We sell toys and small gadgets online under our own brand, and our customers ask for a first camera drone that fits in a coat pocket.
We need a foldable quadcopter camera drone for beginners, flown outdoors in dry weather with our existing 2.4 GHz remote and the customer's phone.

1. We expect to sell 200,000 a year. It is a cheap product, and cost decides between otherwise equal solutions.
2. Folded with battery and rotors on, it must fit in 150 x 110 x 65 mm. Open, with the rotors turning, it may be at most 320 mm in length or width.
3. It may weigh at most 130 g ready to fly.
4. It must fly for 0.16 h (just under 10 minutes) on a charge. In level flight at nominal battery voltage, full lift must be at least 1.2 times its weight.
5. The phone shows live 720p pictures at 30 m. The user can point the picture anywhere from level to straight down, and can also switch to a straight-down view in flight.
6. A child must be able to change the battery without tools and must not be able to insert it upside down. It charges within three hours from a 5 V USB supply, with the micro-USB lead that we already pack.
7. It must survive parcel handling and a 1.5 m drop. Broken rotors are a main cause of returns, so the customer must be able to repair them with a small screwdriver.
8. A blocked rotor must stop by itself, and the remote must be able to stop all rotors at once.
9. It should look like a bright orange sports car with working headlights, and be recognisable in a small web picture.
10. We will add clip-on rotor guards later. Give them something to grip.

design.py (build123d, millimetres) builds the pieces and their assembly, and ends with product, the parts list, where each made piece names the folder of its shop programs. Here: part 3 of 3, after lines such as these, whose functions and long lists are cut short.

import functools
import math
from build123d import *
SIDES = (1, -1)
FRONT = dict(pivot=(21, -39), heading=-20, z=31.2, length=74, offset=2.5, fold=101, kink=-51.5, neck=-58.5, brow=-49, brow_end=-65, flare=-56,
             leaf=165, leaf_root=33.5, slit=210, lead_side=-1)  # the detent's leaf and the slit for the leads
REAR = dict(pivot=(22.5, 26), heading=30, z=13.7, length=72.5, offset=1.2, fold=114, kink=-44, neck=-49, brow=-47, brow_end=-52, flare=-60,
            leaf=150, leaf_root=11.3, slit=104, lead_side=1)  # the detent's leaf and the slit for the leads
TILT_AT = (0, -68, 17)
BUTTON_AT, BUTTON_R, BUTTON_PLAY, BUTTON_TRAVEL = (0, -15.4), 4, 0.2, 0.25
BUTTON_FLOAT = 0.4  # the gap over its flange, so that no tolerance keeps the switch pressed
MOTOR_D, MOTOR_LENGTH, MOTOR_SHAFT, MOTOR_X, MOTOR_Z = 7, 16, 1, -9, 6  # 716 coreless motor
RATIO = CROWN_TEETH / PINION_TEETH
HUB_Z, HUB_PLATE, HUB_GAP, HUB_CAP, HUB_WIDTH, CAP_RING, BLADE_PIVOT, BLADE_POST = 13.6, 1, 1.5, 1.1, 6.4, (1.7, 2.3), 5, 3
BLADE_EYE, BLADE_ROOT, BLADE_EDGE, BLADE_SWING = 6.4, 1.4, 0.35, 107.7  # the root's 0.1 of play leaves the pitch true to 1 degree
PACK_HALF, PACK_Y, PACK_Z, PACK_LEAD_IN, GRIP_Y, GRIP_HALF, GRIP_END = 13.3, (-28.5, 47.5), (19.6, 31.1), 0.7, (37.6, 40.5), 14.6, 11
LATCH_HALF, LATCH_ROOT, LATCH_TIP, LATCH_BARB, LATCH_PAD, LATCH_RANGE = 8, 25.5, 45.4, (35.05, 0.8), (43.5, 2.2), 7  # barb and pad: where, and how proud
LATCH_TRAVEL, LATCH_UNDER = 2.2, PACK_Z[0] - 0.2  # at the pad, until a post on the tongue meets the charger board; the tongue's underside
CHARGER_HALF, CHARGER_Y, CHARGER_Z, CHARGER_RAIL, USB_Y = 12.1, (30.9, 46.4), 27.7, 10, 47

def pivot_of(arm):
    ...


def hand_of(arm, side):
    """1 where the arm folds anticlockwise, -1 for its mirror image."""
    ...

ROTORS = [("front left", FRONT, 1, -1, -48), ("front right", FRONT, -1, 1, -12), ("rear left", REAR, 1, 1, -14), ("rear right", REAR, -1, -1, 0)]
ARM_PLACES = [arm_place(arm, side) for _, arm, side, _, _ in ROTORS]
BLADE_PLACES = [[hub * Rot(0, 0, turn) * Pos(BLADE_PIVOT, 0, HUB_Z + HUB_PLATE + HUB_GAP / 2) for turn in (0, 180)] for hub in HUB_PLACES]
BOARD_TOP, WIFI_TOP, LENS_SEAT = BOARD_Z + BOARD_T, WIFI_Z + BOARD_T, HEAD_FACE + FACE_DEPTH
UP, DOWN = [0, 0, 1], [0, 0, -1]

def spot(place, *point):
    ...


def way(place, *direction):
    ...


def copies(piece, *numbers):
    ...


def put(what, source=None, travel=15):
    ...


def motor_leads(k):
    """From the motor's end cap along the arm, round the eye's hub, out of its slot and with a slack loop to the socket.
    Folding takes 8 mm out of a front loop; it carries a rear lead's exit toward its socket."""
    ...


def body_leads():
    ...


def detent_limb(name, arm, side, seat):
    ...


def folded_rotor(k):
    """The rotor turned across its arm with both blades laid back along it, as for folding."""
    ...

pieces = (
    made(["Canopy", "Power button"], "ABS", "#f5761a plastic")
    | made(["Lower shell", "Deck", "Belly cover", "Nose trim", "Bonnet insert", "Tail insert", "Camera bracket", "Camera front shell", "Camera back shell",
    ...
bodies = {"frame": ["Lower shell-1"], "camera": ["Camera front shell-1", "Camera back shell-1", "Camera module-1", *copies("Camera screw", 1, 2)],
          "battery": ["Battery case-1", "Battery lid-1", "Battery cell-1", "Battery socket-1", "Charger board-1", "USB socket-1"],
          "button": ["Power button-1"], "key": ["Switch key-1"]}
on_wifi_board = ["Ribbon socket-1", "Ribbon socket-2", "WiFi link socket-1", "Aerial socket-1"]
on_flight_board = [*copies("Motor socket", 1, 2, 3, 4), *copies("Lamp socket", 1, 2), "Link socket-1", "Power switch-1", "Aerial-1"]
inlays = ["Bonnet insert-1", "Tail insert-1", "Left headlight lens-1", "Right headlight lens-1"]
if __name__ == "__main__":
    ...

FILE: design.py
    # Inlays are solvent-cemented. Cell and foam stick by tape, the other glued parts by hot melt, and the lid's weld is ultrasonic, on a ridge that melts away
    # The flanges of header and socket take the plug's pull; the lid shuts socket and charger board in.
    joins = [*([part, "Canopy-1", "glue"] for part in inlays), *([lamp, "Nose trim-1", "glue"] for lamp in copies("Headlight LED", 1, 2)),
             *([part, "WiFi board-1", "solder"] for part in on_wifi_board), *([part, "Flight board-1", "solder"] for part in on_flight_board),
             ["Barometer foam-1", "Flight board-1", "glue"], ["Camera module-1", "Camera front shell-1", "glue"], ["Belly camera module-1", "Belly cover-1", "glue"],
             ["Battery header-1", "Deck-1", "glue"], ["Battery lid-1", "Battery case-1", "weld"], ["Battery cell-1", "Battery case-1", "glue"],
             ["USB socket-1", "Charger board-1", "solder"], ["WiFi aerial-1", "Lower shell-1", "glue"]]
    joints = [{"name": "camera tilt", "type": "hinge", "on": "frame", "moves": "camera", "at": TILT_AT, "axis": [1, 0, 0], "range": [0, 90],
               "holds_by": ["Camera front shell-1", "Friction ring-1"]},
              # The button lies on the switch's key, whose dome lifts it again
              {"name": "power button", "type": "slide", "on": "frame", "moves": "button", "at": [*BUTTON_AT, 53], "axis": DOWN, "range": [-BUTTON_FLOAT, BUTTON_TRAVEL],
               "holds_by": "hand"},
              {"name": "switch key", "type": "slide", "on": "frame", "moves": "key", "at": [*BUTTON_AT, BOARD_TOP], "axis": DOWN, "range": [0, BUTTON_TRAVEL],
               "holds_by": ["Switch key-1", "Power switch-1"]},
              {"name": "battery", "type": "slide", "on": "frame", "moves": "battery", "at": [0, 0, 26], "axis": [0, 1, 0], "range": [0, 70], "comes_out": True,
               "after": {"battery latch": LATCH_RANGE}}]
    stops = [{"joint": "camera tilt", "at": at, "between": [half, "Camera bracket-1"]} for at, half in ((0, "Camera back shell-1"), (90, "Camera front shell-1"))]
    stops += [{"joint": "battery", "at": 0, "between": ["Battery socket-1", "Battery header-1"]}, {"joint": "power button", "at": -BUTTON_FLOAT, "between": ["Power button-1", "Canopy-1"]},
              {"joint": "switch key", "at": BUTTON_TRAVEL, "between": ["Switch key-1", "Power switch-1"]},
              {"joint": "battery latch", "at": LATCH_RANGE, "between": ["battery latch", "Charger board-1"]}]
    limbs = [{"name": "battery latch", "of": "Battery case-1",
              "box": [[-LATCH_HALF - 0.5, LATCH_ROOT, LATCH_UNDER - LATCH_PAD[1] - 0.5], [LATCH_HALF + 0.5, LATCH_TIP + 0.5, CHARGER_Z - LATCH_TRAVEL + 0.2]],
              "at": [0, LATCH_ROOT, PACK_Z[0] + 0.5], "axis": [1, 0, 0], "range": [0, LATCH_RANGE]}]
    followers = [{"joint": "switch key", "between": ["Switch key-1", "Power button-1"], "toward": -1}]
    couples, drives, arm_groups, rotor_steps, leads = [], [], [], [], body_leads()
    for k, (name, arm, side, spin, _) in enumerate(ROTORS):
        n, place, hand, (u, v) = k + 1, ARM_PLACES[k], hand_of(arm, side), pivot_of(arm)
        shell, cover, seat = f"{name.capitalize()} arm-1", f"{name.capitalize()} arm cover-1", "Deck-1" if arm is FRONT else "Lower shell-1"
        lower, upper = copies("Bush", 2 * n - 1, 2 * n)
        blades = copies("Anticlockwise blade" if spin > 0 else "Clockwise blade", *((1, 2) if arm is FRONT else (3, 4)))
        motor, rotor, small, large, spindle, boss_plate, top_plate = (f"{p}-{n}" for p in ("Motor can", "Motor rotor", "Pinion", "Crown gear", "Rotor shaft", "Rotor hub", "Hub cap"))
        cover_screw_copies, blade_screws = copies("Cover screw", 2 * n - 1, 2 * n) + copies("Pod screw", 2 * n - 1, 2 * n), copies("Blade screw", 2 * n - 1, 2 * n)
        outward = way(place, 1, 0, 0)
        bodies |= {name + " arm": [shell, cover, motor, lower, upper, *cover_screw_copies], name + " motor": [rotor, small],
                   name + " rotor": [spindle, large, boss_plate, top_plate, *blade_screws], name + " blade 1": blades[:1], name + " blade 2": blades[1:]}
        # The pinion grips the motor's plain shaft, as on all such motors; gear and hub sit on knurls. The cover's hook only holds its tip, four screws the rest.
        joins += [[upper, shell, "press"], [lower, cover, "press"], [cover, shell, "snap"], [small, rotor, "press"], [large, spindle, "press"], [boss_plate, spindle, "press"]]
        first = folded_rotor(k) if arm is REAR else folded_rotor(k + 2) | {ROTORS[k + 2][0] + " fold": REAR["fold"]} | folded_rotor(k)
        joints += [{"name": name + " fold", "type": "hinge", "on": "frame", "moves": name + " arm", "at": spot(place, u, hand * v, 6), "axis": [0, 0, hand],
                    "range": [0, arm["fold"]], "after": first, "holds_by": [seat, shell]},
                   {"name": name + " rotor", "type": "hinge", "on": name + " arm", "moves": name + " rotor", "at": spot(place, 0, 0, HUB_Z), "axis": UP},
                   {"name": name + " motor", "type": "hinge", "on": name + " arm", "moves": name + " motor", "at": spot(place, MOTOR_X, 0, MOTOR_Z), "axis": outward},
                   # The blades swing free, and spin throws them straight.
                   *({"name": f"{name} blade {b + 1}", "type": "hinge", "on": name + " rotor", "moves": f"{name} blade {b + 1}", "at": spot(BLADE_PLACES[k][b], 0, 0, 0), "axis": UP,
                      "range": [-BLADE_SWING, BLADE_SWING], "holds_by": "load"} for b in range(2))]
        stops += [{"joint": name + " fold", "at": at, "between": [shell, body]} for at, body in ((0, seat), (arm["fold"], "Canopy-1" if arm is FRONT else "Camera bracket-1"))]
        stops += [{"joint": f"{name} blade {b + 1}", "at": side * BLADE_SWING, "between": [blades[b], boss_plate]} for b in range(2) for side in SIDES]
        limbs.append(detent_limb(name, arm, side, seat))
        followers.append({"joint": name + " detent", "between": [name + " detent", shell], "toward": -1})
        couples.append({"follows": name + " motor", "drive": name + " rotor", "ratio": RATIO, "between": [small, large]})
        drives.append({"joint": name + " rotor", "by": [motor, rotor], "rated": 0.003, "peak": 0.005, "speed": 8000 * 6})
        arm_groups += [{"group": name + " spindle", "steps": [put(spindle), put(large, DOWN)]},
                       {"group": name + " motor", "steps": [put([motor, rotor]), put(small, outward, 5)]},
                       {"group": name + " cover", "steps": [put(cover), put(lower, UP, 5)]},
                       # The hub is pressed on while the shaft's foot stands on an anvil, before there is a pinion under the gear.
                       {"group": name + " arm", "steps": [put(shell), put(upper, UP, 5), put(f"@{name} spindle", DOWN, 20), put(boss_plate, UP, 6), put(f"@{name} motor", DOWN),
                                                          put(f"@{name} cover", DOWN, 10), put(cover_screw_copies, DOWN, 8)]}]
        rotor_steps += [put(blades, UP, 6), put(top_plate, UP, 6), put(blade_screws, UP, 6)]
        leads += motor_leads(k)

    def fly(turns):
        return {name + " rotor": spin * 360 * turns for name, _, _, spin, _ in ROTORS}

    packed = {joint: angle + fly(6).get(joint, 0) for k in range(4) for joint, angle in folded_rotor(k).items()}
    folds = lambda arm, share: {name + " fold": share * arm["fold"] for name, which, *_ in ROTORS if which is arm}
    product = {
        "name": "D88 folding toy camera quadcopter drone", "yearly": 200000, "balances": True,
        "pieces": pieces, "bodies": bodies, "joins": joins, "joints": joints, "stops": stops, "limbs": limbs, "followers": followers, "couples": couples, "drives": drives,
        # Supply: one rail, 3.7 V from the cell, 4 A on average, 6.3 A at full throttle and 8.5 A at most, through the cell's protection board, two flat copper strips of 0.45 mm2, the blade connector and two 1.4 mm leads to the flight board.
        # 3.0 V, 40 mA, from the flight board's regulator: controller, radio, inertial chip and barometer. 3.3 V, 350 mA, from the WiFi board's converter: its chip, and 2.8 and 1.5 V for the cameras.
        # Each motor: a low-side MOSFET with a flyback diode, and two 0.7 mm leads through its arm to a PH socket. There are no brakes, encoders or fans.
        # All four sockets have their plus on pin 1: clockwise motors go front left and rear right, anticlockwise ones in the other two arms.
        # A blocked motor would draw 5.3 A; the controller reads its shunt, holds it to 2 A, which gives the drive's peak, and then stops it.
        # When the rail stays below 3.4 V for a second, the controller lands the drone. The board's print repeats the arms' dots beside the motor sockets.
        # Each headlight, 15 mA: a resistor and a shared transistor, and two leads to a lamp socket. WiFi board: a high-side MOSFET that the power latch switches with the regulator, and four leads from the link socket. Each camera: its ribbon. Video aerial: its coaxial lead.
        # Charging: 5 V from the cartridge's USB socket, 0.5 A through the charger board and two leads to the cell's protection board; a third lead reads its thermistor, and a lamp shows the charge.
        # The button wakes the regulator, which the controller then holds on, until the next press. The stop button is on the remote: the controller then pulls all four gates low.
        "cables": leads,
        # Leads are plugged on the way: ribbons and link before the belly is screwed on, motors and lamps before the canopy
        "order": [
            *arm_groups,
            {"group": "lens", "steps": [put("Camera front shell-1"), put("Camera module-1", [0, 1, 0])]},
            {"group": "camera", "steps": [put("Camera bracket-1"), put("Friction ring-1", [-1, 0, 0], 4), put("Friction ring-2", [1, 0, 0], 4),
                                          {"put": ["Camera back shell-1"], "path": [[0, 4.4, 0], [0, 0, 25]]}, put("@lens", [0, -1, 0]),
                                          put(copies("Camera screw", 1, 2), [0, 1, 0], 25)]},
            {"group": "wifi", "steps": [put("WiFi board-1"), put(on_wifi_board, UP, 5)]},
            {"group": "belly", "steps": [put("Belly cover-1"), put("Belly camera module-1", UP), put("@wifi", UP), put(copies("Board screw", 3, 4), UP, 8)]},
            {"group": "flight", "steps": [put("Flight board-1"), put([*on_flight_board, "Switch key-1"], UP, 8), put("Barometer foam-1", UP, 8)]},
            {"group": "deck", "steps": [put("Deck-1"), put("Battery header-1", DOWN), put("@flight", UP), put(copies("Board screw", 1, 2), UP, 12)]},
            {"group": "trim", "steps": [put("Nose trim-1"), put(copies("Headlight LED", 1, 2), UP, 8)]},
            {"group": "canopy", "steps": [put("Canopy-1"), put([*inlays, "Power button-1"], DOWN, 35), put("@trim", DOWN), put(copies("Trim screw", 1, 2), DOWN, 10)]},
            {"group": "charger", "steps": [put("Charger board-1"), put("USB socket-1", UP, 5)]},
            {"group": "battery", "steps": [put("Battery case-1"), *(put(part, UP) for part in ("Battery cell-1", "Battery socket-1", "@charger")), put("Battery lid-1", UP, 5)]},
            put("Lower shell-1"), put("WiFi aerial-1", UP, 25), put("@camera", [0, -1, 0]), put(copies("Bracket screw", 1, 2), [0, 1, 0], 10),
            put("@belly", DOWN), put(copies("Belly screw", 1, 2), DOWN, 8),
            put("@rear left arm", UP, 25), put("@rear right arm", UP, 25), put("@deck", UP), put("@front left arm", UP, 45), put("@front right arm", UP, 45),
            put("@canopy", UP, 30), put(copies("Body screw", 1, 2, 3, 4), DOWN, 30),
            *rotor_steps, put("@battery", [0, 1, 0], 70)],
        "show": [{"move": {"power button": BUTTON_TRAVEL}, "seconds": 0.15}, {"move": {"power button": 0}, "seconds": 0.15}, {"light": True, "seconds": 0.2},
                 {"move": fly(3) | {"camera tilt": 90}, "seconds": 1.5, "steady": True}, {"move": fly(6) | {"camera tilt": 0}, "seconds": 1.5, "steady": True},
                 {"move": packed, "seconds": 0.7}, {"move": folds(REAR, 1), "seconds": 0.8}, {"move": folds(FRONT, 1), "seconds": 0.8}],
        "spec": {"grams": 113, "volts": 3.7, "watts": 15, "run_hours": 0.16, "use": "toy, outdoor", "drop_mm": 1500,
                 "loads": [{"on": hub, "newtons": 0.43, "way": UP} for hub in copies("Rotor hub", 1, 2, 3, 4)]},
    }
